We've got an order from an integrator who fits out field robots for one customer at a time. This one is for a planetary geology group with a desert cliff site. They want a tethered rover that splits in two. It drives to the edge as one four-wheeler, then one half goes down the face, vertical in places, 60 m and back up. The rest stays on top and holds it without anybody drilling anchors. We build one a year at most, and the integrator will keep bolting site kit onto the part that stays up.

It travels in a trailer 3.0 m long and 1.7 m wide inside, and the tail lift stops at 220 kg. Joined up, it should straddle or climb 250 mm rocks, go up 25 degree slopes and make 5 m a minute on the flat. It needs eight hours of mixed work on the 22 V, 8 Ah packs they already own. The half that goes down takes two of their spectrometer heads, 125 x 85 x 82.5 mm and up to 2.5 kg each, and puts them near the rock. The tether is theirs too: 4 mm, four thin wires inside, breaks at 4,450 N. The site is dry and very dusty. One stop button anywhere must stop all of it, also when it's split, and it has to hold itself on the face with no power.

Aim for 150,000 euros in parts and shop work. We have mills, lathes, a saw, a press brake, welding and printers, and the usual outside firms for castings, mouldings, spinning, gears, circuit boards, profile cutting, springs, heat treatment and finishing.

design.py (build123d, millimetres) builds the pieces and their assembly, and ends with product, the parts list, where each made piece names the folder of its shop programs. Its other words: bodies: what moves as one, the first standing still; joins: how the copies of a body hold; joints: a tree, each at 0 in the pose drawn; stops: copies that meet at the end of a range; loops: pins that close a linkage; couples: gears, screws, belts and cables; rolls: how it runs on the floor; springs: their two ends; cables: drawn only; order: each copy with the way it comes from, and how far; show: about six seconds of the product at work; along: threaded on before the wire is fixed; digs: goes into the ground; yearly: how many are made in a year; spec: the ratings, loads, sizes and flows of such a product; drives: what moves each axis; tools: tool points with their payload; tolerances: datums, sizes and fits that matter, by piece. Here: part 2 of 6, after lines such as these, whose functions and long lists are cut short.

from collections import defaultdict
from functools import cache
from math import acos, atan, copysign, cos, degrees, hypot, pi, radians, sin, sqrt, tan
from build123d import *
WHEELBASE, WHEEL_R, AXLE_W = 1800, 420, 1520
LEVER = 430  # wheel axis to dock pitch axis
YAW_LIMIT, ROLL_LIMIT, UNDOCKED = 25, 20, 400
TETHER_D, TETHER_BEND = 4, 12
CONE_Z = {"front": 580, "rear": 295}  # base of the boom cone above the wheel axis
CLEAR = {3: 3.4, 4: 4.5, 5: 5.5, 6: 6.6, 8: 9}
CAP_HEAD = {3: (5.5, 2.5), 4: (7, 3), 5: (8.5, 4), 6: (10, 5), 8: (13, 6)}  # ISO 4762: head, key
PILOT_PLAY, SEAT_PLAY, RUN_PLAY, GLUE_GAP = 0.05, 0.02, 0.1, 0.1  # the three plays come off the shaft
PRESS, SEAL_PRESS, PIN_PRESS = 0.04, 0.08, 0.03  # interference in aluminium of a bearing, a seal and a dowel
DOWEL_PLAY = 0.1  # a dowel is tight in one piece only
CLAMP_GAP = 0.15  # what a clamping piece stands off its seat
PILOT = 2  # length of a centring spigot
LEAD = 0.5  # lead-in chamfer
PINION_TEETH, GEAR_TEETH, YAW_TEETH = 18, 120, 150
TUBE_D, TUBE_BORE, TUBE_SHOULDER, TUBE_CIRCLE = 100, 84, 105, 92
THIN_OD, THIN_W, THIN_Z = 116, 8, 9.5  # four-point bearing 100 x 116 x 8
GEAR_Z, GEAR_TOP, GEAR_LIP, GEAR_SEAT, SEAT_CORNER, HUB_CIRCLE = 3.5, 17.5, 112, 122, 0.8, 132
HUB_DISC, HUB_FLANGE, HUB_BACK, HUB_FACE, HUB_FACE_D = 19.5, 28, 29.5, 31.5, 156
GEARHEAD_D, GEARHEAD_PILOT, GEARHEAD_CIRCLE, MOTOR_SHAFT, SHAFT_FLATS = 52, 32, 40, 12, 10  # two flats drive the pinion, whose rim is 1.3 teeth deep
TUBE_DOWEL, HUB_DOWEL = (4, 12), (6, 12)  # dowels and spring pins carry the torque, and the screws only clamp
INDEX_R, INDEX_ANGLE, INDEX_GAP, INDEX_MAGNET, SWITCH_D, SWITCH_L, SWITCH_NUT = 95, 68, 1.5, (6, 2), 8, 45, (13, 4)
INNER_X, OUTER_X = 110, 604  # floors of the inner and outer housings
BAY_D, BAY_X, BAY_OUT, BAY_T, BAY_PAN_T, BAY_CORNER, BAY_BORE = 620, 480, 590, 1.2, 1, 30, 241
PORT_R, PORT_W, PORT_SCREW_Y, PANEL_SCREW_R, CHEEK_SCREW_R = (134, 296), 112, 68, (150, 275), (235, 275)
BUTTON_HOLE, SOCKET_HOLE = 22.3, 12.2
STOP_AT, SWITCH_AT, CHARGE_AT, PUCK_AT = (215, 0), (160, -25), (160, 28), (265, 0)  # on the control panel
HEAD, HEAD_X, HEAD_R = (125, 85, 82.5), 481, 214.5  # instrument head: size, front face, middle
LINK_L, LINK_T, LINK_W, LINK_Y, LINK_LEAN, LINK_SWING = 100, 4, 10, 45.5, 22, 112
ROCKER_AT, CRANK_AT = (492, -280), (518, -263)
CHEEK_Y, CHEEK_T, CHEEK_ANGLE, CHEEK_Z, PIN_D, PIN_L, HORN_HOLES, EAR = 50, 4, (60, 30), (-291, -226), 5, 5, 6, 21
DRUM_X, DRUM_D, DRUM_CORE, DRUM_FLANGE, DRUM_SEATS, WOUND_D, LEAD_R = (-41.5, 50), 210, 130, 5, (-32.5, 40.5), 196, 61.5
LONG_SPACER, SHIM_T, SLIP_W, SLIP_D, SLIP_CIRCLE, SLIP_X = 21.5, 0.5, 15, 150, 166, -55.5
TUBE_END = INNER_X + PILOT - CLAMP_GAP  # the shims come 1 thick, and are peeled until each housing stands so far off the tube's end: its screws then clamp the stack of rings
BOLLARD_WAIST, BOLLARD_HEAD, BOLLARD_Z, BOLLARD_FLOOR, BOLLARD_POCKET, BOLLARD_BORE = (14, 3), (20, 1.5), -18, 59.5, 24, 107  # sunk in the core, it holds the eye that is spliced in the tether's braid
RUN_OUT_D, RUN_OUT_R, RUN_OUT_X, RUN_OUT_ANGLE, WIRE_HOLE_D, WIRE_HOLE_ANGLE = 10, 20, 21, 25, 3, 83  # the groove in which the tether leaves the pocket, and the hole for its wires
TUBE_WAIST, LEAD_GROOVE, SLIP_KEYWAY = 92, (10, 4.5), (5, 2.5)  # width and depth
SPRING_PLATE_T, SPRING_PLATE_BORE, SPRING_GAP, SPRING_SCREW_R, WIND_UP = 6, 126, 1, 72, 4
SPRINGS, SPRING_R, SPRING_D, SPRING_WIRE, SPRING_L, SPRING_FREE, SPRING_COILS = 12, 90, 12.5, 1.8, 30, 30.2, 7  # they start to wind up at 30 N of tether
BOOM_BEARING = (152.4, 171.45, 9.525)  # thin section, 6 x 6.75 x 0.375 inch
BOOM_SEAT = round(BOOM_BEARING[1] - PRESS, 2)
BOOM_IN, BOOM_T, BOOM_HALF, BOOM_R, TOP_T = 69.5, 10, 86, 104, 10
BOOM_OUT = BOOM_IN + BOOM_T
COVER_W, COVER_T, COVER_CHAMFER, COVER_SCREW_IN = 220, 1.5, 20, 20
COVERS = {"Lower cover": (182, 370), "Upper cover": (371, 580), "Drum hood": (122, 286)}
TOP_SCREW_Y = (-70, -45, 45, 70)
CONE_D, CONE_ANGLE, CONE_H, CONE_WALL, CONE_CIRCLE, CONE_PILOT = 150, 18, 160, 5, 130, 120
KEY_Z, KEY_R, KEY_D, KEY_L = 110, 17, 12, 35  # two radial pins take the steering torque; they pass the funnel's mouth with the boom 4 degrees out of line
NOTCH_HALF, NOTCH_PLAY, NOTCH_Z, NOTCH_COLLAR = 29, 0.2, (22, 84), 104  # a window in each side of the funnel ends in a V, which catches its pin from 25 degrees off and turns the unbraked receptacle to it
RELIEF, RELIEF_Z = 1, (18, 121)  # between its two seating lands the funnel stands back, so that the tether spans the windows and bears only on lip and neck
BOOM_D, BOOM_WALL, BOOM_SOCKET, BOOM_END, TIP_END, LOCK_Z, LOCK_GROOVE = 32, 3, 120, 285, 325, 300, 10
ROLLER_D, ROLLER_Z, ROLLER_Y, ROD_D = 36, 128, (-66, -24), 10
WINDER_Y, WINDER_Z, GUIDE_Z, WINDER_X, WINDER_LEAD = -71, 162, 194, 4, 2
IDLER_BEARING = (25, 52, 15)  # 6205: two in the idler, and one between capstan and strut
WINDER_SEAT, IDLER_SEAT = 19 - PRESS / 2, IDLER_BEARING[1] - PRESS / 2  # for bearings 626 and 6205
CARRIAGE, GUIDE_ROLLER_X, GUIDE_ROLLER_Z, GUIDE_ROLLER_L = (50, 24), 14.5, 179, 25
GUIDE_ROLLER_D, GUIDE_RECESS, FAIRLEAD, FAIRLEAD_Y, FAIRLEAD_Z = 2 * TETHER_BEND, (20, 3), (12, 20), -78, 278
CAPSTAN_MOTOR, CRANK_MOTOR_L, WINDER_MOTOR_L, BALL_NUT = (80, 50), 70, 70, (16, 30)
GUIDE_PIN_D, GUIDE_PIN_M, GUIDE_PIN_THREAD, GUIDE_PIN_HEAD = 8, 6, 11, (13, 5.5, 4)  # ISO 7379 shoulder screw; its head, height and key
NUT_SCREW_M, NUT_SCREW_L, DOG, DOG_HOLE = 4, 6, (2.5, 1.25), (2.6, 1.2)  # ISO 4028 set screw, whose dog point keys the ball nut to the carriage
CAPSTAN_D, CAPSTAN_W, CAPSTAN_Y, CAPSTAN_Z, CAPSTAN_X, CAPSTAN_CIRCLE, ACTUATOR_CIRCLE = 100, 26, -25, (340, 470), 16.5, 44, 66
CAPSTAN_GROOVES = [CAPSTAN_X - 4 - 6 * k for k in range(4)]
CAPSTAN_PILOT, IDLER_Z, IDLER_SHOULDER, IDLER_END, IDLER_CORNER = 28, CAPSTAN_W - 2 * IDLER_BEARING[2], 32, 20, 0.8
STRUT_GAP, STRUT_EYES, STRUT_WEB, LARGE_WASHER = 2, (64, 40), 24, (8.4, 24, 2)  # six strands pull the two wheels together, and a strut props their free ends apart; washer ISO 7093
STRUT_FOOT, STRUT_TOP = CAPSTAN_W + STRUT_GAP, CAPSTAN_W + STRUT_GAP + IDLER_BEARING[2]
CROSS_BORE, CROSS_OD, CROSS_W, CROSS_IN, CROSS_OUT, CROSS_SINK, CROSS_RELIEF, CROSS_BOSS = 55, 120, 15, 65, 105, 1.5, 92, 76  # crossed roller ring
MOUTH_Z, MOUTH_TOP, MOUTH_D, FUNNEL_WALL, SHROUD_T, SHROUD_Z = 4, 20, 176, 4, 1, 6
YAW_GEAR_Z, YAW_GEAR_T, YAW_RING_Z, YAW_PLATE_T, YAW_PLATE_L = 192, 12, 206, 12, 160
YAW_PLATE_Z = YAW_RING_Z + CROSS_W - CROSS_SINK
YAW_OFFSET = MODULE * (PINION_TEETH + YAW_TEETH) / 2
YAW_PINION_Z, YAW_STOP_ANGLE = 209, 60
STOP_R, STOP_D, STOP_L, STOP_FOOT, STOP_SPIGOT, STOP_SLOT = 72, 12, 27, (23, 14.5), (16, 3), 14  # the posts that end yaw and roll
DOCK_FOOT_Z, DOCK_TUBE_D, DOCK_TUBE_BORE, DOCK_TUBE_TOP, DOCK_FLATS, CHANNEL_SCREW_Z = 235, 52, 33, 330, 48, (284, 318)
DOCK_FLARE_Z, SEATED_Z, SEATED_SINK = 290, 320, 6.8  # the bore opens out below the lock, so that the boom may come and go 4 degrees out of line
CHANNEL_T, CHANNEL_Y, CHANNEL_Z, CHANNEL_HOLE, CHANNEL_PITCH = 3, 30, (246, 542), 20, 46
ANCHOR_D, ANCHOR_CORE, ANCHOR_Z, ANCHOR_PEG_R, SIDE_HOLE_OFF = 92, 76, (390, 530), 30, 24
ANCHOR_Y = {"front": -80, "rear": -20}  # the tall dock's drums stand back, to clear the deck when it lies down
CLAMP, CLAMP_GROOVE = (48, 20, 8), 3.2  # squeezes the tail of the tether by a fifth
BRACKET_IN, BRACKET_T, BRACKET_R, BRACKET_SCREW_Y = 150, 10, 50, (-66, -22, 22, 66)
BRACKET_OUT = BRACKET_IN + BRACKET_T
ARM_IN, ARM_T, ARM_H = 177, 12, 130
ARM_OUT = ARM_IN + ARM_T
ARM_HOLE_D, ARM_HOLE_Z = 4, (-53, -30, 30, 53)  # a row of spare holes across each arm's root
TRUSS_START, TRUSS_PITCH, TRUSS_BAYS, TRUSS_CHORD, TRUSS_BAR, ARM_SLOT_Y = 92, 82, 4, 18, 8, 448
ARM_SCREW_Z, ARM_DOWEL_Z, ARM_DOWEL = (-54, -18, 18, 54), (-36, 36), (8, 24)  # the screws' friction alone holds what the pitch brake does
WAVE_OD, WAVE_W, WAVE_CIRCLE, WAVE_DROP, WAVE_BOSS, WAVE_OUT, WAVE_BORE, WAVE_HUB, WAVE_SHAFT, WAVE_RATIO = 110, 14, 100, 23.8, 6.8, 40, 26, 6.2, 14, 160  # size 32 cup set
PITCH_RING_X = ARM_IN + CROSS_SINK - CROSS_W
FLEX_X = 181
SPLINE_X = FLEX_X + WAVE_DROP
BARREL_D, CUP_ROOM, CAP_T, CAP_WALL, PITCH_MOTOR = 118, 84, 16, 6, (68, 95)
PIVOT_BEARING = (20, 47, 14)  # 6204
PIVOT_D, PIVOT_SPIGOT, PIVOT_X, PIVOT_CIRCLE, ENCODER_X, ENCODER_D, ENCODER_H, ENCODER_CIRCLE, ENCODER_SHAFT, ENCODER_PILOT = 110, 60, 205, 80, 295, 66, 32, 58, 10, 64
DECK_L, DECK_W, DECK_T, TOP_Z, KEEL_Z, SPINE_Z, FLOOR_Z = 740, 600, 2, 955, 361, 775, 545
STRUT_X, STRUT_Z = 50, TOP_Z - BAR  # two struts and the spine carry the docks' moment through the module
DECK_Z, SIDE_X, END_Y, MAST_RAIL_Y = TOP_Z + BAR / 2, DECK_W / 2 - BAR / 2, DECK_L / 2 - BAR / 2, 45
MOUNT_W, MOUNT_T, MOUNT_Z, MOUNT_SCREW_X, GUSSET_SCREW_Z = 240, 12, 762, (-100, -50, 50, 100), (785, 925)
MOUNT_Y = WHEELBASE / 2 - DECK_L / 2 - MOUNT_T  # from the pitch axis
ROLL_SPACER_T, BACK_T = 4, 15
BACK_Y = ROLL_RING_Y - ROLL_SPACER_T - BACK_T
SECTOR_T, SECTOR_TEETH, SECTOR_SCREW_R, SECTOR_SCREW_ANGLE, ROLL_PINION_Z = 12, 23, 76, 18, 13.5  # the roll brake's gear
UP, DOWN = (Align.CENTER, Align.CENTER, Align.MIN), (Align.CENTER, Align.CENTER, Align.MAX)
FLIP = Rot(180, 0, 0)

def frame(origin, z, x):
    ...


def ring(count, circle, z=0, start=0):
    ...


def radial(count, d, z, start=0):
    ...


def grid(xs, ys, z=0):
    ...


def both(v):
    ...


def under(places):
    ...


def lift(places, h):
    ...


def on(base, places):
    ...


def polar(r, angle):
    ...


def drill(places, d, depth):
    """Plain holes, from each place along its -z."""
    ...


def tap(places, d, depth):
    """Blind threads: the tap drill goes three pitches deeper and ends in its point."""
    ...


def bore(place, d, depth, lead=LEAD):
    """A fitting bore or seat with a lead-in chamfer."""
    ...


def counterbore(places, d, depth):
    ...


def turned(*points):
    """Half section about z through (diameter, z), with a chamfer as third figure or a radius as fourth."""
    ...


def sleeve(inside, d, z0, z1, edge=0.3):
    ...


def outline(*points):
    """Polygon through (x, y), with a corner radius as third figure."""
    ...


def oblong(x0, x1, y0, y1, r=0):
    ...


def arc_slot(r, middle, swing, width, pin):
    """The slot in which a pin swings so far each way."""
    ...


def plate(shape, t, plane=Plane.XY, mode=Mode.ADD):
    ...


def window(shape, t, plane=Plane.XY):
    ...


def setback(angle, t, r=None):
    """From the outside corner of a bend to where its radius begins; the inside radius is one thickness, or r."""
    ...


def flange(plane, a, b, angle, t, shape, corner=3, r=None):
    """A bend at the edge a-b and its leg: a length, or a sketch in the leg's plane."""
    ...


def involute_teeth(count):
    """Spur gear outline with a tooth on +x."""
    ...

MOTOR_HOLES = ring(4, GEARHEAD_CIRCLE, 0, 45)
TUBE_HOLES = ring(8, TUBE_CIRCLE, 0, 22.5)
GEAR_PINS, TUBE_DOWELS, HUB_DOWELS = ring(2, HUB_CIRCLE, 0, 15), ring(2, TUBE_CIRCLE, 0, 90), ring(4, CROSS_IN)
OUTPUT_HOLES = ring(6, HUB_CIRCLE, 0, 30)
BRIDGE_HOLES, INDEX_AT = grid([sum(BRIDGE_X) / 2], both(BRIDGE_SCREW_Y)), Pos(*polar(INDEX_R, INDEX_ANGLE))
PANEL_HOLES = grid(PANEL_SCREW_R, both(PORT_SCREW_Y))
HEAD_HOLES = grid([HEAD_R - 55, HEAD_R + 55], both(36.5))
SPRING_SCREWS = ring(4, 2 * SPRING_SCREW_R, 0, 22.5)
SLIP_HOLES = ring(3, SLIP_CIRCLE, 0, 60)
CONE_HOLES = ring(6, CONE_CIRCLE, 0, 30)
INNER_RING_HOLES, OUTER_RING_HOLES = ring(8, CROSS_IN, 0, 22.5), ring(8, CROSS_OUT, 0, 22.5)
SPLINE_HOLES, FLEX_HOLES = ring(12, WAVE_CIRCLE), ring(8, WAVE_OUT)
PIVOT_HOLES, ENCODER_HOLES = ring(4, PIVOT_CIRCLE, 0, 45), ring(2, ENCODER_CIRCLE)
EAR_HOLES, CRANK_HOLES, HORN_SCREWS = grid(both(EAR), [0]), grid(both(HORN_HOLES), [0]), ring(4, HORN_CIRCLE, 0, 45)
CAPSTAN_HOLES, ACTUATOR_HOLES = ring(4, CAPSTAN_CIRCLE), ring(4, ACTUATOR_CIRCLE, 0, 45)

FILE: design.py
def make_access_panel(controls=False):
    with BuildPart() as panel:
        plate(oblong(PORT_R[0] - 6, PORT_R[1] + 3, -PORT_SCREW_Y - 8, PORT_SCREW_Y + 8, 10), BAY_T, Plane.XY.offset(BAY_X - BAY_T))
        drill(lift(PANEL_HOLES, BAY_X), CLEAR[4], BAY_T)
        if controls:
            drill([Pos(*p, BAY_X) for p in (STOP_AT, SWITCH_AT)], BUTTON_HOLE, BAY_T)
            drill([Pos(*p, BAY_X) for p in (CHARGE_AT, PUCK_AT)], SOCKET_HOLE, BAY_T)
    return panel.part


def make_control_panel():
    return make_access_panel(controls=True)


def make_instrument_plate():
    with BuildPart() as cover:
        plate(oblong(PORT_R[0] + 2, PORT_R[1] - 2, -PORT_W / 2 + 1.5, PORT_W / 2 - 1.5, 4), 2, Plane.XY.offset(HEAD_X - 2))
        window(oblong(HEAD_R - 50, HEAD_R + 50, -30, 30, 6), 2, Plane.XY.offset(HEAD_X - 2))
        drill(lift(HEAD_HOLES, HEAD_X), CLEAR[3], 2)
    return cover.part


def link(root_r):
    with BuildSketch() as shape:
        Rectangle(LINK_L, LINK_W, align=(Align.MIN, Align.CENTER))
        Circle(root_r)
        with Locations((LINK_L, 0)):
            Circle(6.5)
            Circle(PIN_D / 2, mode=Mode.SUBTRACT)
    return shape.sketch


def make_crank():
    with BuildPart() as crank:
        plate(link(10), LINK_T)
        drill(lift(CRANK_HOLES, LINK_T), CLEAR[3], LINK_T)
    return crank.part


def make_rocker():
    with BuildPart() as rocker:
        plate(link(6.5), LINK_T)
        drill([Pos(0, 0, LINK_T)], 4, LINK_T)
    return rocker.part


CRANK_MOTOR = frame((CRANK_AT[0], CHEEK_Y + CHEEK_T, CRANK_AT[1]), (0, -1, 0), (-sin(radians(20)), 0, cos(radians(20))))


def cheek_section(side):
    (w, h), x, y, t = CHEEK_ANGLE, BAY_X + BAY_T, CHEEK_Y, CHEEK_T
    return [(u, side * v) for u, v in ((x, y), (x + w, y), (x + w, y + t), (x + t, y + t), (x + t, y + h), (x, y + h))]


def pivot_cheek(side, motor):  # a length of angle; x along the axle, z up
    x, y, t = BAY_X + BAY_T, CHEEK_Y, CHEEK_T
    with BuildPart() as cheek:
        plate(outline(*cheek_section(side)), CHEEK_Z[1] - CHEEK_Z[0], Plane.XY.offset(CHEEK_Z[0]))
        drill([frame((x, side * PORT_SCREW_Y, -r), (-1, 0, 0), (0, 1, 0)) for r in CHEEK_SCREW_R], 4, t)
        drill([frame((ROCKER_AT[0], side * y, ROCKER_AT[1]), (0, -side, 0), (1, 0, 0))], PIN_D, t)
        if motor:
            drill([CRANK_MOTOR * FLIP], 21, t)
            drill(on(CRANK_MOTOR, under(EAR_HOLES)), 3, t)
    return cheek.part


def make_motor_cheek():
    return pivot_cheek(1, True)


def make_idler_cheek():
    return pivot_cheek(-1, False)


# ================================================================ centre tube and drum; z runs along the axle
def tube_groove(width, end):
    """Seen from outside the centre tube: a groove from its left end to there."""
    return oblong(-width / 2, width / 2, -INNER_X - PILOT - width, end, 0.45 * width)


TUBE_GROOVES = [(Plane.YZ, LEAD_GROOVE, SLIP_X), (Plane.YZ.rotated((0, 0, 180)), SLIP_KEYWAY, SLIP_X + SLIP_W - LEAD)]  # the slip rings' leads lie in one as they slide on; the other keys them


def make_centre_tube():
    end, pilot, seat, (left, right) = TUBE_END, TUBE_D - RUN_PLAY, TUBE_D - SEAT_PLAY, DRUM_SEATS
    with BuildPart() as tube:
        revolve(turned((TUBE_BORE, -end, LEAD), (pilot, -end, LEAD), (pilot, 3 - end), (seat, 4 - end), (seat, left), (TUBE_SHOULDER, left), (TUBE_SHOULDER, left + 5), (TUBE_WAIST, left + 5),
                       (TUBE_WAIST, right - 5), (TUBE_SHOULDER, right - 5), (TUBE_SHOULDER, right), (seat, right), (seat, end - 4), (pilot, end - 3), (pilot, end, LEAD), (TUBE_BORE, end, LEAD)), Axis.Z)
        tap(lift(TUBE_HOLES, end) + under(lift(TUBE_HOLES, -end)), 4, 11)
        drill(lift(TUBE_DOWELS, end) + under(lift(TUBE_DOWELS, -end)), TUBE_DOWEL[0] - PIN_PRESS, TUBE_DOWEL[1] / 2 + 1)
        drill(radial(1, TUBE_D, SLIP_X), 20, 15)  # for the slip rings' leads
        for side, (width, deep), stop in TUBE_GROOVES:
            window(tube_groove(width, stop), deep, side.offset(TUBE_D / 2 - deep))
    return tube.part


WIRE_HOLE, LEAD_HOLE = Pos(*polar(LEAD_R, WIRE_HOLE_ANGLE), DRUM_X[0]) * FLIP, Pos(LEAD_R, 0, DRUM_X[1])
BOLLARD_AT, BOLLARD_H = frame((0, BOLLARD_FLOOR, BOLLARD_Z), (0, 1, 0), (1, 0, 0)), BOLLARD_WAIST[1] + BOLLARD_HEAD[1]


def run_out(height):
    """A line so high above the groove's bottom: out of the pocket, over the rounding, and off the core."""
    start, r = Vector(BOLLARD_POCKET / 4, BOLLARD_FLOOR + 0.3 + height, BOLLARD_Z), RUN_OUT_R + height
    centre = Vector(RUN_OUT_X, start.Y - r, BOLLARD_Z)
    bend = [centre + Vector(polar(r, 90 - angle)) for angle in (0, RUN_OUT_ANGLE / 2, RUN_OUT_ANGLE)]
    return [start, *bend, bend[-1] + Vector(polar(RUN_OUT_D, -RUN_OUT_ANGLE))]


def make_drum():
    (left, right), seat, pad = DRUM_X, THIN_OD - PRESS, [BOLLARD_Z + z for z in both(BOLLARD_POCKET / 2 + 1)]
    way = run_out(RUN_OUT_D / 2)
    with BuildLine() as path:
        Line(*way[:2])
        ThreePointArc(*way[1:4])
        Line(*way[3:])
    with BuildSketch(Plane(origin=way[0], z_dir=(1, 0, 0))) as ball:
        Circle(RUN_OUT_D / 2)
    with BuildPart() as drum:
        revolve(turned((seat, left, LEAD), (DRUM_D, left, LEAD), (DRUM_D, left + DRUM_FLANGE), (DRUM_CORE, left + DRUM_FLANGE), (DRUM_CORE, right - DRUM_FLANGE),
                       (DRUM_D, right - DRUM_FLANGE), (DRUM_D, right, LEAD), (seat, right, LEAD), (seat, DRUM_SEATS[1]), (GEAR_LIP, DRUM_SEATS[1]),
                       (GEAR_LIP, pad[1]), (BOLLARD_BORE, pad[1]), (BOLLARD_BORE, pad[0]), (GEAR_LIP, pad[0]), (GEAR_LIP, DRUM_SEATS[0]), (seat, DRUM_SEATS[0])), Axis.Z)
        drill(lift([BOLLARD_AT], 10), BOLLARD_POCKET, 10)
        sweep(ball.sketch, path.line, mode=Mode.SUBTRACT)
        drill([BOLLARD_AT], 6, 10)
        drill(lift(SPRING_SCREWS, right), 4, DRUM_FLANGE)
        drill(on(Pos(0, 0, left) * FLIP, SLIP_HOLES), 3, DRUM_FLANGE)
        drill([WIRE_HOLE], WIRE_HOLE_D, BOLLARD_Z - left - BOLLARD_WAIST[0] / 2)
        drill([LEAD_HOLE], 4, right - left)  # the wind-up encoder's lead runs inside the core
    return drum.part


def make_drum_bollard():
    (waist, gap), head, sink = BOLLARD_WAIST, BOLLARD_HEAD[0], 2.24 * 6  # countersunk for ISO 10642 M6
    with BuildPart() as bollard:
        revolve(turned((CLEAR[6], 0), (waist, 0, 0.3), (waist, gap), (head, gap, 0.3), (head, BOLLARD_H, LEAD), (sink, BOLLARD_H), (CLEAR[6], BOLLARD_H - (sink - CLEAR[6]) / 2)), Axis.Z)
    return bollard.part


DRIVE_FLANGE_Z = INNER_X - DRUM_X[1] - 2 * SPRING_PLATE_T - SPRING_GAP


def make_drive_flange():
    spigot, neck, shoulder = GEAR_LIP - PILOT_PLAY, BOOM_BEARING[0] - SEAT_PLAY, HUB_FACE + BOOM_BEARING[2]
    with BuildPart() as part:
        revolve(turned((107, HUB_FACE - PILOT), (spigot, HUB_FACE - PILOT, LEAD), (spigot, HUB_FACE), (neck, HUB_FACE, LEAD), (neck, shoulder), (158, shoulder),
                       (158, DRIVE_FLANGE_Z - 5), (DRUM_D, DRIVE_FLANGE_Z - 5, LEAD), (DRUM_D, DRIVE_FLANGE_Z, LEAD), (118, DRIVE_FLANGE_Z, LEAD), (118, HUB_FACE + 3), (107, HUB_FACE + 3)), Axis.Z)
        counterbore(lift(OUTPUT_HOLES, DRIVE_FLANGE_Z), 5, DRIVE_FLANGE_Z - HUB_FACE)
        tap(lift(SPRING_SCREWS, DRIVE_FLANGE_Z), 4, 7)
    return part.part


SPRING_PLACES = ring(SPRINGS, 2 * SPRING_R, 0, 180 / SPRINGS)


def make_spring_plate():
    with BuildSketch() as disc:
        Circle(DRUM_D / 2)
        Circle(SPRING_PLATE_BORE / 2, mode=Mode.SUBTRACT)
        with Locations(*SPRING_PLACES):
            Rectangle(SPRING_D + 0.5, SPRING_L, mode=Mode.SUBTRACT)
        with Locations((SPRING_SCREW_R + 1, 0)):
            Rectangle(10, 16, mode=Mode.SUBTRACT)  # for the wind-up encoder and its lead
            Rectangle(SPRING_SCREW_R - LEAD_R, 5, align=(Align.MAX, Align.CENTER), mode=Mode.SUBTRACT)
        for k in range(4):  # the other plate's screw heads stop in these
            add(arc_slot(SPRING_SCREW_R, 90 * k - 22.5, WIND_UP, 7.6, CAP_HEAD[4][0]), mode=Mode.SUBTRACT)
    with BuildPart() as part:
        plate(disc.sketch, SPRING_PLATE_T)
        drill(lift(SPRING_SCREWS, SPRING_PLATE_T), CLEAR[4], SPRING_PLATE_T)
    return part.part


def make_tension_spring():  # a compression spring that the tether's tension winds up; drawn as its envelope
    with BuildPart() as spring:
        Cylinder(SPRING_D / 2, SPRING_L, align=UP)
        drill([Pos(0, 0, SPRING_L)], SPRING_D - 2 * SPRING_WIRE, SPRING_L)
    return spring.part


# ================================================================ boom; a cheek lies with x across the boom and y up it, its left face on z = 0
def cover_screw_heights(name):
    low, high = COVERS[name]
    return (low + COVER_SCREW_IN + 15, high - COVER_SCREW_IN - 15)


UNIT_COVERS = {"front": ("Lower cover", "Upper cover"), "rear": ("Drum hood",)}
RODS = [(y, ROLLER_Z) for y in ROLLER_Y] + [(WINDER_Y, GUIDE_Z)]
FAIRLEAD_HOLES = [(FAIRLEAD_Y, FAIRLEAD_Z + z) for z in both(FAIRLEAD[1] / 4)]
WINDER_EARS = on(Pos(WINDER_Y, WINDER_Z) * Rot(0, 0, 90), EAR_HOLES)


def boom_cheek(end, left):
    top = CONE_Z[end] - TOP_T
    with BuildSketch() as shape:
        Circle(BOOM_R)
        add(oblong(-BOOM_HALF, BOOM_HALF, 0, top))
        windows = [(-40, 62, 150, 280), (25, 62, 300, 530)] if end == "front" else [(-60, 60, 125, 250)]
        for box in windows + ([(-62, 8, 300, 530)] if end == "front" and left else []):
            add(oblong(*box, 12), mode=Mode.SUBTRACT)
    with BuildPart() as cheek:
        plate(shape.sketch, BOOM_T)
        if not left:
            bore(FLIP, BOOM_SEAT, BOOM_T)
        else:
            drill([FLIP], GEAR_LIP, BOOM_T)
            bore(FLIP, HUB_FACE_D, BOOM_OUT + HUB_FACE - INNER_X, 0.3)
            counterbore(on(Rot(0, 0, -90), lift(OUTPUT_HOLES, BOOM_T)), 5, BOOM_T)
            drill(on(Rot(0, 0, 90), lift(SLIP_HOLES, BOOM_T)), 3, BOOM_T)
        tap([frame((y, top, BOOM_T / 2), (0, 1, 0), (1, 0, 0)) for y in TOP_SCREW_Y], 5, 11)
        tap([frame((s * BOOM_HALF, z, BOOM_T / 2), (s, 0, 0), (0, 1, 0)) for s in (1, -1) for name in UNIT_COVERS[end] for z in cover_screw_heights(name)], 4, 7.5)
        if end == "front":
            drill([Pos(*p, BOOM_T) for p in RODS], CLEAR[5], BOOM_T)
            drill([Pos(*p, BOOM_T) for p in FAIRLEAD_HOLES], CLEAR[4], BOOM_T)
            (high, deep), edge = GUIDE_RECESS, WINDER_Y + CARRIAGE[1] / 2 - 2  # the guide rollers reach past their carriage
            window(oblong(edge, edge + 30, GUIDE_ROLLER_Z - high / 2, GUIDE_ROLLER_Z + high / 2, 4), deep, Plane.XY.offset(BOOM_T - deep if left else 0))
            drill([Pos(WINDER_Y, WINDER_Z, BOOM_T)], 19.5 if left else WINDER_SEAT, BOOM_T)
            if left:
                drill(lift(WINDER_EARS, BOOM_T), 3, BOOM_T)
            else:
                drill([Pos(CAPSTAN_Y, z, BOOM_T) * hole for z in CAPSTAN_Z for hole in ACTUATOR_HOLES], CLEAR[5], BOOM_T)
    return cheek.part


def make_tall_drive_cheek():
    return boom_cheek("front", True)


def make_tall_bearing_cheek():
    return boom_cheek("front", False)


def make_short_drive_cheek():
    return boom_cheek("rear", True)


def make_short_bearing_cheek():
    return boom_cheek("rear", False)


TOP_HOLES = grid(both(BOOM_IN + BOOM_T / 2), TOP_SCREW_Y)
KEY_PINS = radial(2, 2 * KEY_R, KEY_Z)


def make_boom_top():
    x, y, c = COVER_W / 2 - COVER_T - 0.5, BOOM_HALF - 0.5, COVER_CHAMFER
    with BuildPart() as top:
        plate(outline((x, y - c), (x - c, y), (c - x, y), (-x, y - c), (-x, c - y), (c - x, -y), (x - c, -y), (x, c - y)), TOP_T, Plane.XY.offset(-TOP_T))
        bore(Pos(), CONE_PILOT, TOP_T)
        drill(CONE_HOLES + TOP_HOLES, CLEAR[5], TOP_T)
    return top.part


def cover_holes(name):
    return [frame((x, BOOM_HALF + COVER_T, z), (0, 1, 0), (1, 0, 0)) for x in both(BOOM_IN + BOOM_T / 2) for z in cover_screw_heights(name)]


def boom_cover(name, chamfer=0):
    """One half of the box round the boom: its back on +y, its sides reaching to the middle."""
    (low, high), back = COVERS[name], Plane(origin=(0, BOOM_HALF + COVER_T, 0), x_dir=(1, 0, 0), z_dir=(0, -1, 0))
    angle, half = 45 if chamfer else 90, (high - low) / 2
    edge, side = COVER_W / 2 - chamfer - setback(angle, COVER_T), BOOM_HALF + COVER_T - chamfer - setback(angle, COVER_T) - 0.4
    with BuildPart() as cover:
        plate(oblong(-edge, edge, low, high), COVER_T, back)
        for a, b in (((edge, low), (edge, high)), ((-edge, high), (-edge, low))):
            if chamfer:
                slant = chamfer * sqrt(2) - 2 * setback(45, COVER_T)
                flange(flange(back, a, b, 45, COVER_T, slant, corner=0), (half, slant), (-half, slant), 45, COVER_T, side, corner=1)
            else:
                flange(back, a, b, 90, COVER_T, side, corner=1)
        drill(cover_holes(name), CLEAR[4], COVER_T)
    return cover.part


def make_lower_cover():
    return boom_cover("Lower cover")


def make_upper_cover():
    return boom_cover("Upper cover", COVER_CHAMFER)


def make_drum_hood():
    return boom_cover("Drum hood")


def cone_at(z):
    return CONE_D - 2 * z * tan(radians(CONE_ANGLE))


def make_boom_cone():
    spigot, hollow, throat, bell = CONE_PILOT - PILOT_PLAY, CONE_PILOT - 4, BOOM_D - 2 * BOOM_WALL, KEY_Z - KEY_D / 2 - TETHER_BEND
    knee = (CONE_D - 2 * CONE_WALL - hollow) / 2 / tan(radians(CONE_ANGLE))
    with BuildPart() as cone:
        revolve(turned((hollow, -PILOT), (spigot, -PILOT, LEAD), (spigot, 0), (cone_at(3), 0), (cone_at(3), 3), (cone_at(CONE_H), CONE_H, 1), (BOOM_D + GLUE_GAP, CONE_H, LEAD),
                       (BOOM_D + GLUE_GAP, BOOM_SOCKET), (throat, BOOM_SOCKET), (throat, bell, 0, TETHER_BEND), (cone_at(bell) - 2 * CONE_WALL, bell), (hollow, knee)), Axis.Z)
        tap(under(CONE_HOLES), 5, 11)
        drill(lift(KEY_PINS, KEY_L), KEY_D - PIN_PRESS, KEY_L)
    return cone.part


def make_boom_tube():
    with BuildPart() as tube:
        revolve(sleeve(BOOM_D - 2 * BOOM_WALL, BOOM_D, BOOM_SOCKET, BOOM_END, LEAD), Axis.Z)
    return tube.part


def make_boom_tip():  # the lock bolt drops into its groove, and the tether runs through a bell mouth at each end
    plug, eye, low, high, foot = BOOM_D - 2 * BOOM_WALL - GLUE_GAP, 2 * TETHER_D, LOCK_Z - LOCK_GROOVE / 2, LOCK_Z + LOCK_GROOVE / 2, BOOM_END - 25
    with BuildPart() as tip:
        revolve(turned((20, foot), (plug, foot, 1), (plug, BOOM_END), (BOOM_D, BOOM_END), (BOOM_D, low), (24, low), (24, high), (BOOM_D, high), (BOOM_D, TIP_END - 6),
                       (BOOM_D - 3, TIP_END), (BOOM_D - 4, TIP_END), (eye, TIP_END - 2.5, 0, TETHER_BEND), (eye, foot + 6, 0, TETHER_BEND)), Axis.Z)
    return tip.part


# ================================================================ level winder and tension capstan of the front unit
def make_winder_rod():
    with BuildPart() as rod:
        revolve(turned((0, -BOOM_IN), (ROD_D, -BOOM_IN, LEAD), (ROD_D, BOOM_IN, LEAD), (0, BOOM_IN)), Axis.Z)
        tap([Pos(0, 0, BOOM_IN), Pos(0, 0, -BOOM_IN) * FLIP], 5, 11)
    return rod.part


def make_tether_roller():
    end = BOOM_IN - 0.7
    with BuildPart() as roller:
        revolve(sleeve(ROD_D + 3 * RUN_PLAY, ROLLER_D, -end, end, 1), Axis.Z)
    return roller.part


CARRIAGE_Z = (WINDER_Z - 12, GUIDE_Z + 10)
GUIDE_ROLLERS = [frame((x, WINDER_Y + CARRIAGE[1] / 2, GUIDE_ROLLER_Z), (0, 1, 0), (1, 0, 0)) for x in both(GUIDE_ROLLER_X)]
NUT_SCREW = frame((0, WINDER_Y - CARRIAGE[1] / 2, WINDER_Z), (0, -1, 0), (1, 0, 0))
NUT_SCREW_TOP = NUT_SCREW_L - DOG_HOLE[1] - (CARRIAGE[1] - BALL_NUT[0]) / 2  # its dog bears on the floor of the nut's hole


def make_winder_carriage():
    low, high = CARRIAGE_Z
    with BuildPart() as carriage:
        with Locations((0, WINDER_Y, low)):
            Box(*CARRIAGE, high - low, align=UP)
        drill([frame((CARRIAGE[0] / 2, WINDER_Y, WINDER_Z), (1, 0, 0), (0, 1, 0))], BALL_NUT[0], CARRIAGE[0])
        drill([frame((CARRIAGE[0] / 2, WINDER_Y, GUIDE_Z), (1, 0, 0), (0, 1, 0))], ROD_D + RUN_PLAY, CARRIAGE[0])
        tap(GUIDE_ROLLERS, GUIDE_PIN_M, GUIDE_PIN_THREAD + 1)
        drill([NUT_SCREW], NUT_SCREW_M, CARRIAGE[1] / 2)
    return carriage.part


FAIRLEAD_ROLLERS = [frame((CAPSTAN_GROOVES[0] + x, FAIRLEAD_Y + FAIRLEAD[0] / 2, FAIRLEAD_Z), (0, 1, 0), (1, 0, 0)) for x in both(GUIDE_ROLLER_X)]
FAIRLEAD_SCREWS = [frame((s * BOOM_IN, *p), (s, 0, 0), (0, 1, 0)) for s in (1, -1) for p in FAIRLEAD_HOLES]


def make_fairlead_bar():  # its two rollers feed the capstan's first groove straight, wherever the winder stands
    with BuildPart() as bar:
        with Locations((0, FAIRLEAD_Y, FAIRLEAD_Z)):
            Box(2 * BOOM_IN, *FAIRLEAD)
        tap(FAIRLEAD_SCREWS, 4, 11)
        drill(FAIRLEAD_ROLLERS, GUIDE_PIN_M, FAIRLEAD[0])
    return bar.part


def make_guide_roller():
    with BuildPart() as roller:
        revolve(sleeve(GUIDE_PIN_D + 2 * RUN_PLAY, GUIDE_ROLLER_D, 0.3, GUIDE_ROLLER_L - 0.3), Axis.Z)
    return roller.part


GROOVED_RIM = [(CAPSTAN_D, 0), *[p for k in range(4) for p in ((CAPSTAN_D, 1.5 + 6 * k), (CAPSTAN_D - 6, 1.5 + 6 * k), (CAPSTAN_D - 6, 6.5 + 6 * k), (CAPSTAN_D, 6.5 + 6 * k))], (CAPSTAN_D, CAPSTAN_W)]
CAPSTAN_SPAN, CAPSTAN_STUB = CAPSTAN_Z[1] - CAPSTAN_Z[0], IDLER_BEARING[0] + SEAT_PLAY / 2


def make_capstan_wheel():  # its stub runs in the strut's bearing
    with BuildPart() as wheel:
        revolve(turned((CAPSTAN_PILOT, 0, LEAD), *GROOVED_RIM, (IDLER_SHOULDER, CAPSTAN_W), (IDLER_SHOULDER, STRUT_FOOT), (CAPSTAN_STUB, STRUT_FOOT), (CAPSTAN_STUB, STRUT_TOP, 1),
                       (16, STRUT_TOP, LEAD), (16, 16), (CAPSTAN_PILOT, 16)), Axis.Z)
        counterbore(lift(CAPSTAN_HOLES, CAPSTAN_W), 5, CAPSTAN_W)
        drill(ring(8, 70, CAPSTAN_W, 22.5), 16, CAPSTAN_W)
    return wheel.part


def make_idler_wheel():
    hub, lip, low = IDLER_BEARING[1] + 8, IDLER_BEARING[1] - 6, IDLER_Z - 2
    with BuildPart() as wheel:
        revolve(turned((lip, low, LEAD), (hub, low, LEAD), (hub, 0), *GROOVED_RIM, (IDLER_SEAT, CAPSTAN_W, LEAD), (IDLER_SEAT, IDLER_Z), (lip, IDLER_Z)), Axis.Z)
        drill(ring(10, 74, CAPSTAN_W), 12, CAPSTAN_W)
    return wheel.part


def make_idler_axle():
    base, seat, end, step = CAPSTAN_X - BOOM_IN, IDLER_BEARING[0] - SEAT_PLAY, IDLER_END - SEAT_PLAY, CAPSTAN_W - 2 * CLAMP_GAP
    with BuildPart() as axle:
        revolve(turned((0, base), (78, base, LEAD), (78, base + 8, LEAD), (IDLER_SHOULDER, base + 8, 4), (IDLER_SHOULDER, IDLER_Z, 0.3), (seat, IDLER_Z, 0, IDLER_CORNER), (seat, step, LEAD),
                       (end, step, 0, IDLER_CORNER), (end, STRUT_TOP - 1, LEAD), (0, STRUT_TOP - 1)), Axis.Z)
        drill(under(lift(ACTUATOR_HOLES, base)), 5, 8)
        tap([Pos(0, 0, STRUT_TOP - 1)], 8, 14)
    return axle.part


def make_idler_spacer():
    with BuildPart() as spacer:
        revolve(sleeve(IDLER_END + 2, IDLER_SHOULDER, 0, STRUT_GAP, 0), Axis.Z)
    return spacer.part


def make_capstan_strut():  # x runs from the capstan to the idler
    with BuildSketch() as shape:
        Circle(STRUT_EYES[0] / 2)
        with Locations((CAPSTAN_SPAN, 0)):
            Circle(STRUT_EYES[1] / 2)
        Rectangle(CAPSTAN_SPAN, STRUT_WEB, align=(Align.MIN, Align.CENTER))
        fillet([v for v in shape.vertices() if abs(abs(v.Y) - STRUT_WEB / 2) < 0.01], 20)
    with BuildPart() as strut:
        plate(shape.sketch, IDLER_BEARING[2])
        bore(FLIP, IDLER_BEARING[1], IDLER_BEARING[2])
        drill([Pos(CAPSTAN_SPAN, 0) * FLIP], IDLER_END, IDLER_BEARING[2])
    return strut.part

# ================================================================ receptacle; z runs up the boom from the base of its cone, +y faces the module
SHROUD_HOLES = radial(4, MOUTH_D + 2 * SHROUD_T, (MOUTH_Z + MOUTH_TOP) / 2, 45)


def key_notch():
    """Seen along a key pin: x runs across it and y up the boom."""
    half, (low, wide) = (KEY_D + NOTCH_PLAY) / 2, NOTCH_Z
    side = [(NOTCH_HALF, low, 8), (NOTCH_HALF, wide, 8), (half, KEY_Z - half, 6), (half, KEY_Z + 1)]
    with BuildSketch() as notch:
        add(outline(*side, *[(-p[0], *p[1:]) for p in side[::-1]]))
        with Locations((0, KEY_Z + 1)):
            Circle(half)
    return notch.sketch


def make_dock_cone():
    slope, neck, spigot, (low, high) = tan(radians(CONE_ANGLE)), cone_at(CONE_H), CROSS_BORE - PILOT_PLAY, RELIEF_Z
    wall, ramp = 2 * (FUNNEL_WALL + RELIEF), RELIEF / slope
    knee = (CONE_D + wall - NOTCH_COLLAR) / 2 / slope
    with BuildPart() as cone:
        revolve(turned((cone_at(MOUTH_Z), MOUTH_Z, 0, TETHER_BEND), (MOUTH_D - RUN_PLAY * 4, MOUTH_Z, 1), (MOUTH_D - RUN_PLAY * 4, MOUTH_TOP, 1), (cone_at(MOUTH_TOP) + wall, MOUTH_TOP),
                       (NOTCH_COLLAR, knee), (NOTCH_COLLAR, high), (CROSS_BOSS, high + (NOTCH_COLLAR - CROSS_BOSS) / 2), (CROSS_BOSS, YAW_GEAR_Z), (spigot, YAW_GEAR_Z),
                       (spigot, YAW_GEAR_Z + PILOT, LEAD), (neck, YAW_GEAR_Z + PILOT, LEAD), (neck, CONE_H, 0, 2 * TETHER_BEND), (cone_at(high + ramp), high + ramp),
                       (cone_at(high) + 2 * RELIEF, high), (cone_at(low), low + ramp), (cone_at(low), low)), Axis.Z)
        tap(lift(INNER_RING_HOLES, YAW_GEAR_Z), 5, 13)
        window(key_notch(), MOUTH_D, Plane.YZ.offset(-MOUTH_D / 2))
        tap(lift(SHROUD_HOLES, -SHROUD_T - 2 * RUN_PLAY), 4, 7.5)
    return cone.part


def make_cone_shroud():
    with BuildPart() as shroud:
        revolve(turned((MOUTH_D, SHROUD_Z), (MOUTH_D + 2 * SHROUD_T, SHROUD_Z), (MOUTH_D + 2 * SHROUD_T, YAW_GEAR_Z - 2), (MOUTH_D, YAW_GEAR_Z - 2)), Axis.Z)
        drill(SHROUD_HOLES, CLEAR[4], 5)
    return shroud.part


YAW_STOP, ROLL_STOP = Pos(*polar(STOP_R, YAW_STOP_ANGLE)), Pos(-STOP_R, 0)
YAW_SLOT = arc_slot(STOP_R, YAW_STOP_ANGLE, YAW_LIMIT, STOP_SLOT, STOP_D)


def make_stop_post():  # its spigot takes the side load
    (foot, high), spigot, deep = STOP_FOOT, STOP_SPIGOT[0] - PILOT_PLAY, STOP_SPIGOT[1] - CLAMP_GAP
    with BuildPart() as post:
        revolve(turned((0, -deep), (spigot, -deep, LEAD), (spigot, 0), (foot, 0, LEAD), (foot, high, LEAD), (STOP_D, high), (STOP_D, STOP_L, 1), (0, STOP_L)), Axis.Z)
        tap([Pos(0, 0, -deep) * FLIP], 8, 13)
    return post.part


def make_yaw_gear():
    top, neck, spigot = YAW_GEAR_Z + YAW_GEAR_T, 46, CROSS_BORE - PILOT_PLAY
    with BuildPart() as gear:
        plate(involute_teeth(YAW_TEETH), YAW_GEAR_T, Plane.XY.offset(YAW_GEAR_Z))
        revolve(turned((0, top), (CROSS_BOSS, top), (CROSS_BOSS, YAW_RING_Z), (spigot, YAW_RING_Z), (spigot, YAW_RING_Z + PILOT, LEAD), (0, YAW_RING_Z + PILOT)), Axis.Z)
        bore(Pos(0, 0, YAW_RING_Z + PILOT), neck, 20)
        bore(Pos(0, 0, YAW_GEAR_Z) * FLIP, CROSS_BORE, PILOT + 0.5)
        drill(lift(INNER_RING_HOLES, YAW_RING_Z), CLEAR[5], 20)
        window(YAW_SLOT, YAW_GEAR_T, Plane.XY.offset(YAW_GEAR_Z))
        drill([Pos(*polar(64, YAW_STOP_ANGLE + a), top) for a in range(60, 301, 40)], 34, YAW_GEAR_T)
    return gear.part


CHANNEL_SCREWS = [frame((s * (DOCK_FLATS / 2 + CHANNEL_T), 0, z), (s, 0, 0), (0, 1, 0)) for s in (1, -1) for z in CHANNEL_SCREW_Z]
LOCK_AT, SEATED_AT = [frame((0, -DOCK_FLATS / 2, z), (0, -1, 0), (1, 0, 0)) for z in (LOCK_Z, SEATED_Z)]


def make_dock_tube():
    seat, spigot, flats = YAW_RING_Z + CROSS_W, CROSS_BORE - PILOT_PLAY, CHANNEL_Z[0] - 2
    with BuildPart() as tube:
        revolve(turned((cone_at(CONE_H), seat - PILOT), (spigot, seat - PILOT, LEAD), (spigot, seat), (CROSS_BOSS, seat), (CROSS_BOSS, DOCK_FOOT_Z, LEAD), (DOCK_TUBE_D, DOCK_FOOT_Z),
                       (DOCK_TUBE_D, DOCK_TUBE_TOP, 1), (DOCK_TUBE_BORE + 6, DOCK_TUBE_TOP), (DOCK_TUBE_BORE, DOCK_TUBE_TOP - 4, 0, TETHER_BEND), (DOCK_TUBE_BORE, DOCK_FLARE_Z)), Axis.Z)
        for turn in (0, 180, 270):  # flats for the channel and the lock
            window(Rot(0, 0, turn) * oblong(DOCK_FLATS / 2, DOCK_TUBE_D, -20, 20), DOCK_TUBE_TOP - flats, Plane.XY.offset(flats))
        drill(lift(INNER_RING_HOLES, DOCK_FOOT_Z), CLEAR[5], DOCK_FOOT_Z - seat)
        drill(lift(CHANNEL_SCREWS, -CHANNEL_T), 5, 12)
        drill([LOCK_AT], 12, 12)
        drill([SEATED_AT], SWITCH_D, 12)
    return tube.part


CHANNEL_ROWS = [CHANNEL_Z[1] - 26 - CHANNEL_PITCH * k for k in range(6)]
ANCHOR_SIDE = frame((DOCK_FLATS / 2 + CHANNEL_T, 0, 0), (1, 0, 0), (0, 1, 0))
ANCHOR_BACK = ANCHOR_SIDE * Pos(0, 0, -DOCK_FLATS - 2 * CHANNEL_T) * FLIP
ANCHOR_BOLTS = {end: grid([y], ANCHOR_Z) for end, y in ANCHOR_Y.items()}
SIDE_HOLES = {end: grid([y + SIDE_HOLE_OFF], [z - CHANNEL_PITCH / 2 for z in CHANNEL_ROWS[:4]]) for end, y in ANCHOR_Y.items()}
ANCHOR_PEG = Pos(0, -ANCHOR_PEG_R)  # a screw that keeps each drum from turning


def make_anchor_channel():  # its legs are as long as a gooseneck punch allows
    (low, high), t, inside, toe = CHANNEL_Z, CHANNEL_T, DOCK_FLATS / 2, ANCHOR_Y["rear"] - 10
    web, edge, heel = Plane(origin=(0, CHANNEL_Y + t, 0), x_dir=(1, 0, 0), z_dir=(0, -1, 0)), inside - t, CHANNEL_Y - t
    side = [(heel, low), (-13, low, 4), (-13, DOCK_TUBE_TOP, 10), (toe, DOCK_TUBE_TOP + 20, 10), (toe, high, 8), (heel, high)]
    with BuildPart() as channel:
        plate(oblong(-edge, edge, low, high), t, web)
        for s, a, b in ((1, (edge, low), (edge, high)), (-1, (-edge, high), (-edge, low))):
            flange(web, a, b, 90, t, outline(*[(s * ((low + high) / 2 - p[1]), heel - p[0], *p[2:]) for p in side]))
        drill([frame((0, CHANNEL_Y + t, z), (0, 1, 0), (1, 0, 0)) for z in CHANNEL_ROWS], CHANNEL_HOLE, t)
        drill(on(ANCHOR_SIDE, SIDE_HOLES["rear"]), CHANNEL_HOLE, 2 * (inside + t))
        drill(CHANNEL_SCREWS + [ANCHOR_SIDE * bolt * ANCHOR_PEG for bolt in ANCHOR_BOLTS["rear"]], CLEAR[5], t)
        drill(on(ANCHOR_SIDE, ANCHOR_BOLTS["rear"]), CLEAR[8], 2 * (inside + t))
    return channel.part


def make_anchor_cheek():
    """One side of the tall dock's anchor; x runs toward the module and y up the boom."""
    y, foot, low, high = ANCHOR_Y["front"], 16, CHANNEL_SCREW_Z[0] - 12, CHANNEL_Z[1]
    heel, toe = y + ANCHOR_D / 2, y - 14
    with BuildPart() as cheek:
        plate(outline((-foot, low, 6), (foot, low, 6), (foot, DOCK_TUBE_TOP, 10), (heel, DOCK_TUBE_TOP + 35, 20), (heel, high, 8), (toe, high, 8), (toe, DOCK_TUBE_TOP + 15, 20), (-foot, low + 26, 20)),
              CHANNEL_T, Plane.XY.offset(-CHANNEL_T))
        drill(SIDE_HOLES["front"], CHANNEL_HOLE, CHANNEL_T)
        drill(grid([0], CHANNEL_SCREW_Z) + [bolt * ANCHOR_PEG for bolt in ANCHOR_BOLTS["front"]], CLEAR[5], CHANNEL_T)
        drill(ANCHOR_BOLTS["front"], CLEAR[8], CHANNEL_T)
    return cheek.part


CLAMP_Z = sum(CHANNEL_SCREW_Z) / 2
CLAMP_HOLES = grid([0], [z - CLAMP_Z for z in CHANNEL_SCREW_Z], CLAMP[2])


def make_tether_clamp():
    (length, width, high), r = CLAMP, TETHER_D / 2
    with BuildSketch() as side:
        add(oblong(-length / 2, length / 2, 0, high))
        SlotOverall(2 * CLAMP_GROOVE, 2 * r, 90, mode=Mode.SUBTRACT)
    with BuildPart() as clamp:
        plate(side.sketch, width, Plane.YZ.offset(-width / 2))
        drill(CLAMP_HOLES, CLEAR[5], high)
    return clamp.part


def make_anchor_drum():
    half, cheek = DOCK_FLATS / 2, 4
    with BuildPart() as drum:
        revolve(turned((CLEAR[8], -half), (ANCHOR_D, -half, 1), (ANCHOR_D, cheek - half), (ANCHOR_CORE, cheek - half), (ANCHOR_CORE, half - cheek), (ANCHOR_D, half - cheek),
                       (ANCHOR_D, half, 1), (CLEAR[8], half)), Axis.Z)
        drill(ring(6, 48, half), 22, 2 * half - cheek)
        tap(lift([ANCHOR_PEG], half), 5, 11)
    return drum.part


# ================================================================ inner bracket and fork
YAW_PLATE_HOLES = grid(both(BRACKET_IN + BRACKET_T / 2), BRACKET_SCREW_Y, YAW_PLATE_Z + YAW_PLATE_T)


def ring_seat(face):
    """Seat of a crossed roller ring in the face at that place."""
    bore(face, CROSS_OD, CROSS_SINK, 0.3)
    drill(on(face, OUTER_RING_HOLES), 5, ARM_T)


def make_yaw_plate():
    top = YAW_PLATE_Z + YAW_PLATE_T
    with BuildPart() as part:
        plate(oblong(-BRACKET_OUT, BRACKET_OUT, -YAW_PLATE_L / 2, YAW_PLATE_L / 2, 3), YAW_PLATE_T, Plane.XY.offset(YAW_PLATE_Z))
        ring_seat(Pos(0, 0, YAW_PLATE_Z) * FLIP)
        drill([Pos(0, 0, top)], CROSS_RELIEF, YAW_PLATE_T)
        for x in both(YAW_OFFSET):
            drill([Pos(x, 0, top)], GEARHEAD_PILOT, YAW_PLATE_T)
            drill(on(Pos(x, 0, top), MOTOR_HOLES), CLEAR[5], YAW_PLATE_T)
        for y in both(56):  # the other half is left whole: it carries the pitch drive's torque
            window(oblong(-YAW_OFFSET - 35, 35 - YAW_OFFSET, y - 13, y + 13, 10), YAW_PLATE_T, Plane.XY.offset(YAW_PLATE_Z))
        drill(YAW_PLATE_HOLES, CLEAR[5], YAW_PLATE_T)
        drill(on(Pos(YAW_OFFSET, 0, top), BRIDGE_HOLES), 6, YAW_PLATE_T)
        drill(lift([YAW_STOP], top), CLEAR[8], YAW_PLATE_T)
        drill(under(lift([YAW_STOP], YAW_PLATE_Z)), *STOP_SPIGOT)
    return part.part


def bracket_side(end):
    """y runs up from the pitch axis; the outer face is on top."""
    top, half = CONE_Z[end] - LEVER + YAW_PLATE_Z, YAW_PLATE_L / 2
    with BuildPart() as side:
        plate(outline((half, top), (-half, top), (-half, top - 30, 20), (-BRACKET_R, -BRACKET_R, 35), (BRACKET_R, -BRACKET_R, 35), (half, top - 30, 20)), BRACKET_T)
        if end == "front":
            for s in (1, -1):
                window(outline((s * 8, 70, 8), (s * 38, 70, 8), (s * 58, top - 35, 8), (s * 8, top - 35, 8)), BRACKET_T)
        bore(Pos(0, 0, BRACKET_T), 40, BRACKET_T)
        drill(lift(INNER_RING_HOLES, BRACKET_T), CLEAR[5], BRACKET_T)
        drill(lift(HUB_DOWELS, BRACKET_T), HUB_DOWEL[0] - PIN_PRESS, BRACKET_T)
        tap([frame((y, top, BRACKET_T / 2), (0, 1, 0), (1, 0, 0)) for y in BRACKET_SCREW_Y], 5, 14)
    return side.part


def make_tall_bracket_side():
    return bracket_side("front")


def make_short_bracket_side():
    return bracket_side("rear")


ARM_SCREWS, ARM_DOWELS = grid([BACK_Y + BACK_T / 2], ARM_SCREW_Z, ARM_T), grid([BACK_Y + BACK_T / 2], ARM_DOWEL_Z, ARM_T)


def fork_arm(driven):
    """x runs from the pitch axis to the back plate; the outer face is on top."""
    half, bar, clear = ARM_H / 2, TRUSS_BAR / 2, ARM_H / 2 - TRUSS_CHORD
    with BuildSketch() as truss:
        Circle(half)
        add(oblong(0, BACK_Y + BACK_T, -half, half))
        with Locations((ARM_SLOT_Y, 0)):
            SlotOverall(32, 14, mode=Mode.SUBTRACT)
        run, slope = TRUSS_PITCH / 2, clear / (TRUSS_PITCH / 2)
        gap = bar * hypot(1, slope)  # half a diagonal, measured upright
        for s in (1, -1):
            for k in range(TRUSS_BAYS):
                x, w = TRUSS_START + (k + 0.5) * TRUSS_PITCH, (clear - gap) / slope
                add(outline((x, s * gap, 3), (x + w, s * clear, 3), (x - w, s * clear, 3)), mode=Mode.SUBTRACT)
            for k in range(TRUSS_BAYS + 1):
                x, w = TRUSS_START + k * TRUSS_PITCH, run - (bar + gap) / slope
                add(outline((x - w * (k > 0), s * bar, 3), (x + w * (k < TRUSS_BAYS), s * bar, 3), (x, s * (clear - gap), 3)), mode=Mode.SUBTRACT)
    with BuildPart() as arm:
        plate(truss.sketch, ARM_T)
        drill(ARM_SCREWS, CLEAR[8], ARM_T)
        drill(grid([ARM_SLOT_Y], ARM_HOLE_Z, ARM_T), ARM_HOLE_D, ARM_T)
        drill(ARM_DOWELS, ARM_DOWEL[0] + DOWEL_PLAY, ARM_T)
        bore(Pos(0, 0, ARM_T), CROSS_RELIEF if driven else PIVOT_SPIGOT, ARM_T)
        drill(lift(SPLINE_HOLES if driven else PIVOT_HOLES, ARM_T), 5, ARM_T)
        if driven:
            ring_seat(FLIP)
    return arm.part


def make_drive_arm():
    return fork_arm(True)


def make_encoder_arm():
    return fork_arm(False)


def make_back_plate():
    """y is up; the top face looks at the module."""
    with BuildPart() as back:
        plate(oblong(-ARM_IN, ARM_IN, -ARM_H / 2, ARM_H / 2), BACK_T)
        drill([Pos(YAW_OFFSET, 0, BACK_T)], GEARHEAD_PILOT, BACK_T)
        drill(on(Pos(YAW_OFFSET, 0, BACK_T), MOTOR_HOLES), CLEAR[5], BACK_T)
        for s in (1, -1):
            tap([frame((s * ARM_IN, z, BACK_T / 2), (s, 0, 0), (0, 1, 0)) for z in ARM_SCREW_Z], 8, 19)
            drill([frame((s * ARM_IN, z, BACK_T / 2), (s, 0, 0), (0, 1, 0)) for z in ARM_DOWEL_Z], ARM_DOWEL[0] - PIN_PRESS, ARM_DOWEL[1] - ARM_T + 2)
        bore(Pos(0, 0, BACK_T), 40, BACK_T)
        drill(lift([ROLL_STOP], BACK_T), CLEAR[8], BACK_T)
        drill(lift([ROLL_STOP], BACK_T), *STOP_SPIGOT)
        counterbore(under(INNER_RING_HOLES), 5, BACK_T)
        drill(under(ENCODER_HOLES), 3, BACK_T)
    return back.part


def make_roll_spacer():
    near, far = 40 - PILOT_PLAY, CROSS_BORE - PILOT_PLAY
    with BuildPart() as part:
        revolve(turned((30, -PILOT), (near, -PILOT, LEAD), (near, 0), (CROSS_BOSS, 0), (CROSS_BOSS, ROLL_SPACER_T), (far, ROLL_SPACER_T), (far, ROLL_SPACER_T + PILOT, LEAD), (30, ROLL_SPACER_T + PILOT)), Axis.Z)
        drill(lift(INNER_RING_HOLES, ROLL_SPACER_T), CLEAR[5], ROLL_SPACER_T)
    return part.part


ROLL_Z = WHEEL_R + LEVER
MOUNT_HOLES = under(grid(MOUNT_SCREW_X, [TOP_Z - ROLL_Z]))
SPINE_HOLES, STRUT_HOLES = under([Pos(0, SPINE_Z - ROLL_Z)]), under(grid(both(STRUT_X), [STRUT_Z - ROLL_Z]))
SECTOR_HOLES = under([Pos(*polar(SECTOR_SCREW_R, angle), -SECTOR_T) for angle in both(SECTOR_SCREW_ANGLE)])
STUB_SINK, SECTOR_SEAT = 3, CROSS_OD + 2 * PILOT_PLAY


def roll_sector(rim, seat):
    """So many teeth of a gear like the yaw gear; it sits against the roll bearing's outer ring."""
    half = 180 * SECTOR_TEETH / YAW_TEETH
    with BuildSketch() as shape:
        add(rim)
        Polygon((0, 0), polar(2 * YAW_OFFSET, -half), polar(2 * YAW_OFFSET, half), align=None, mode=Mode.INTERSECT)
        Circle(seat / 2, mode=Mode.SUBTRACT)
    with BuildPart() as sector:
        plate(shape.sketch, SECTOR_T, Plane.XY.offset(-SECTOR_T))
        counterbore(SECTOR_HOLES, 5, SECTOR_T)
    return sector.part


def make_roll_sector():
    return roll_sector(involute_teeth(YAW_TEETH), SECTOR_SEAT)


def make_mounting_plate():
    """y is up from the roll axis; the top face lies on the module."""
    with BuildPart() as mount:
        plate(oblong(-MOUNT_W / 2, MOUNT_W / 2, MOUNT_Z - ROLL_Z, DECK_Z - ROLL_Z), MOUNT_T)
        ring_seat(FLIP)
        drill([FLIP], CROSS_RELIEF, STUB_SINK)
        drill([FLIP], CLEAR[5], MOUNT_T)
        drill(MOUNT_HOLES + SPINE_HOLES + STRUT_HOLES, CLEAR[5], MOUNT_T)
        drill(lift(SECTOR_HOLES, -SECTOR_T), 5, MOUNT_T)
        window(arc_slot(STOP_R, 180, ROLL_LIMIT, STOP_SLOT, STOP_D), MOUNT_T)
        for x in both(98):
            window(oblong(x - 10, x + 10, -50, 56, 9), MOUNT_T)
        tap([frame((s * MOUNT_W / 2, z - ROLL_Z, MOUNT_T / 2), (s, 0, 0), (0, 1, 0)) for s in (1, -1) for z in GUSSET_SCREW_Z], 4, 9)
    return mount.part


def make_roll_stub():  # holds the roll encoder's hub still
    shaft, neck = ENCODER_SHAFT - SEAT_PLAY, MOUNT_Y + STUB_SINK - BACK_Y - 1
    with BuildPart() as stub:
        revolve(turned((0, 0), (20, 0, LEAD), (20, neck, LEAD), (shaft, neck), (shaft, neck + ENCODER_H + 9, LEAD), (0, neck + ENCODER_H + 9)), Axis.Z)
        tap([FLIP], 5, 12)
    return stub.part


# ---- the pitch pivots; z runs outward along the pitch axis from the middle of the fork
def make_pitch_hub():
    near, seat, far = 40 - PILOT_PLAY, CROSS_BORE - PILOT_PLAY, WAVE_BORE - PILOT_PLAY
    with BuildPart() as hub:
        revolve(turned((0, BRACKET_OUT - 3), (near, BRACKET_OUT - 3, LEAD), (near, BRACKET_OUT), (CROSS_BOSS, BRACKET_OUT), (CROSS_BOSS, PITCH_RING_X), (seat, PITCH_RING_X), (seat, FLEX_X, 1),
                       (far, FLEX_X), (far, FLEX_X + 4, LEAD), (0, FLEX_X + 4)), Axis.Z)
        drill(lift(INNER_RING_HOLES, PITCH_RING_X), CLEAR[5], PITCH_RING_X - BRACKET_OUT)
        drill(lift(HUB_DOWELS, PITCH_RING_X), HUB_DOWEL[0] + DOWEL_PLAY, PITCH_RING_X - BRACKET_OUT)
        tap(lift(FLEX_HOLES, FLEX_X), 8, 15)
    return hub.part


def make_pitch_barrel():
    spigot, top = CROSS_RELIEF - PILOT_PLAY, SPLINE_X + WAVE_W + PILOT + 1
    with BuildPart() as barrel:
        revolve(turned((CUP_ROOM, ARM_OUT - 3), (spigot, ARM_OUT - 3, LEAD), (spigot, ARM_OUT), (BARREL_D, ARM_OUT), (BARREL_D, top, LEAD), (WAVE_OD, top, LEAD), (WAVE_OD, SPLINE_X), (CUP_ROOM, SPLINE_X, LEAD)), Axis.Z)
        drill(lift(SPLINE_HOLES, SPLINE_X), CLEAR[5], SPLINE_X - ARM_OUT)
    return barrel.part


CAP_X = SPLINE_X + WAVE_W + CAP_T


def make_pitch_cap():
    seat, spigot = SPLINE_X + WAVE_W, WAVE_OD - PILOT_PLAY
    with BuildPart() as cap:
        revolve(turned((CUP_ROOM, seat, LEAD), (spigot, seat, LEAD), (spigot, seat + PILOT + 1.5), (BARREL_D, seat + PILOT + 1.5, LEAD), (BARREL_D, CAP_X, 3), (GEARHEAD_PILOT, CAP_X, LEAD),
                       (GEARHEAD_PILOT, CAP_X - CAP_WALL), (CUP_ROOM, CAP_X - CAP_WALL)), Axis.Z)
        drill(lift(SPLINE_HOLES + MOTOR_HOLES, CAP_X), CLEAR[5], CAP_T)
    return cap.part


def make_pivot_shaft():
    pilot, seat, shaft, end = 40 - PILOT_PLAY, PIVOT_BEARING[0] + SEAT_PLAY / 2, ENCODER_SHAFT - SEAT_PLAY, ENCODER_X + ENCODER_H + 8
    with BuildPart() as pivot:
        revolve(turned((0, BRACKET_OUT - 3), (pilot, BRACKET_OUT - 3, LEAD), (pilot, BRACKET_OUT), (CROSS_BOSS, BRACKET_OUT, LEAD), (CROSS_BOSS, BRACKET_OUT + 10, LEAD), (26, BRACKET_OUT + 10),
                       (26, ARM_IN - 1), (seat, ARM_IN - 1), (seat, ARM_IN + 17, 1), (16, ARM_IN + 17), (16, ENCODER_X - 2, 1), (shaft, ENCODER_X - 2), (shaft, end, LEAD), (0, end)), Axis.Z)
        drill(lift(INNER_RING_HOLES, BRACKET_OUT + 10), 5, 10)
    return pivot.part


def make_pivot_housing():
    spigot, seat, shoulder = PIVOT_SPIGOT - PILOT_PLAY, PIVOT_BEARING[1] - PRESS / 2, ARM_IN + PIVOT_BEARING[2]
    with BuildPart() as housing:
        revolve(turned((seat, ARM_IN, LEAD), (spigot, ARM_IN, LEAD), (spigot, ARM_OUT), (PIVOT_D, ARM_OUT, LEAD), (PIVOT_D, PIVOT_X, 3), (ENCODER_PILOT, PIVOT_X, LEAD), (ENCODER_PILOT, shoulder + 4), (42, shoulder + 4),
                       (42, shoulder), (seat, shoulder)), Axis.Z)
        drill(lift(PIVOT_HOLES, PIVOT_X), CLEAR[5], PIVOT_X - ARM_OUT)
    return housing.part
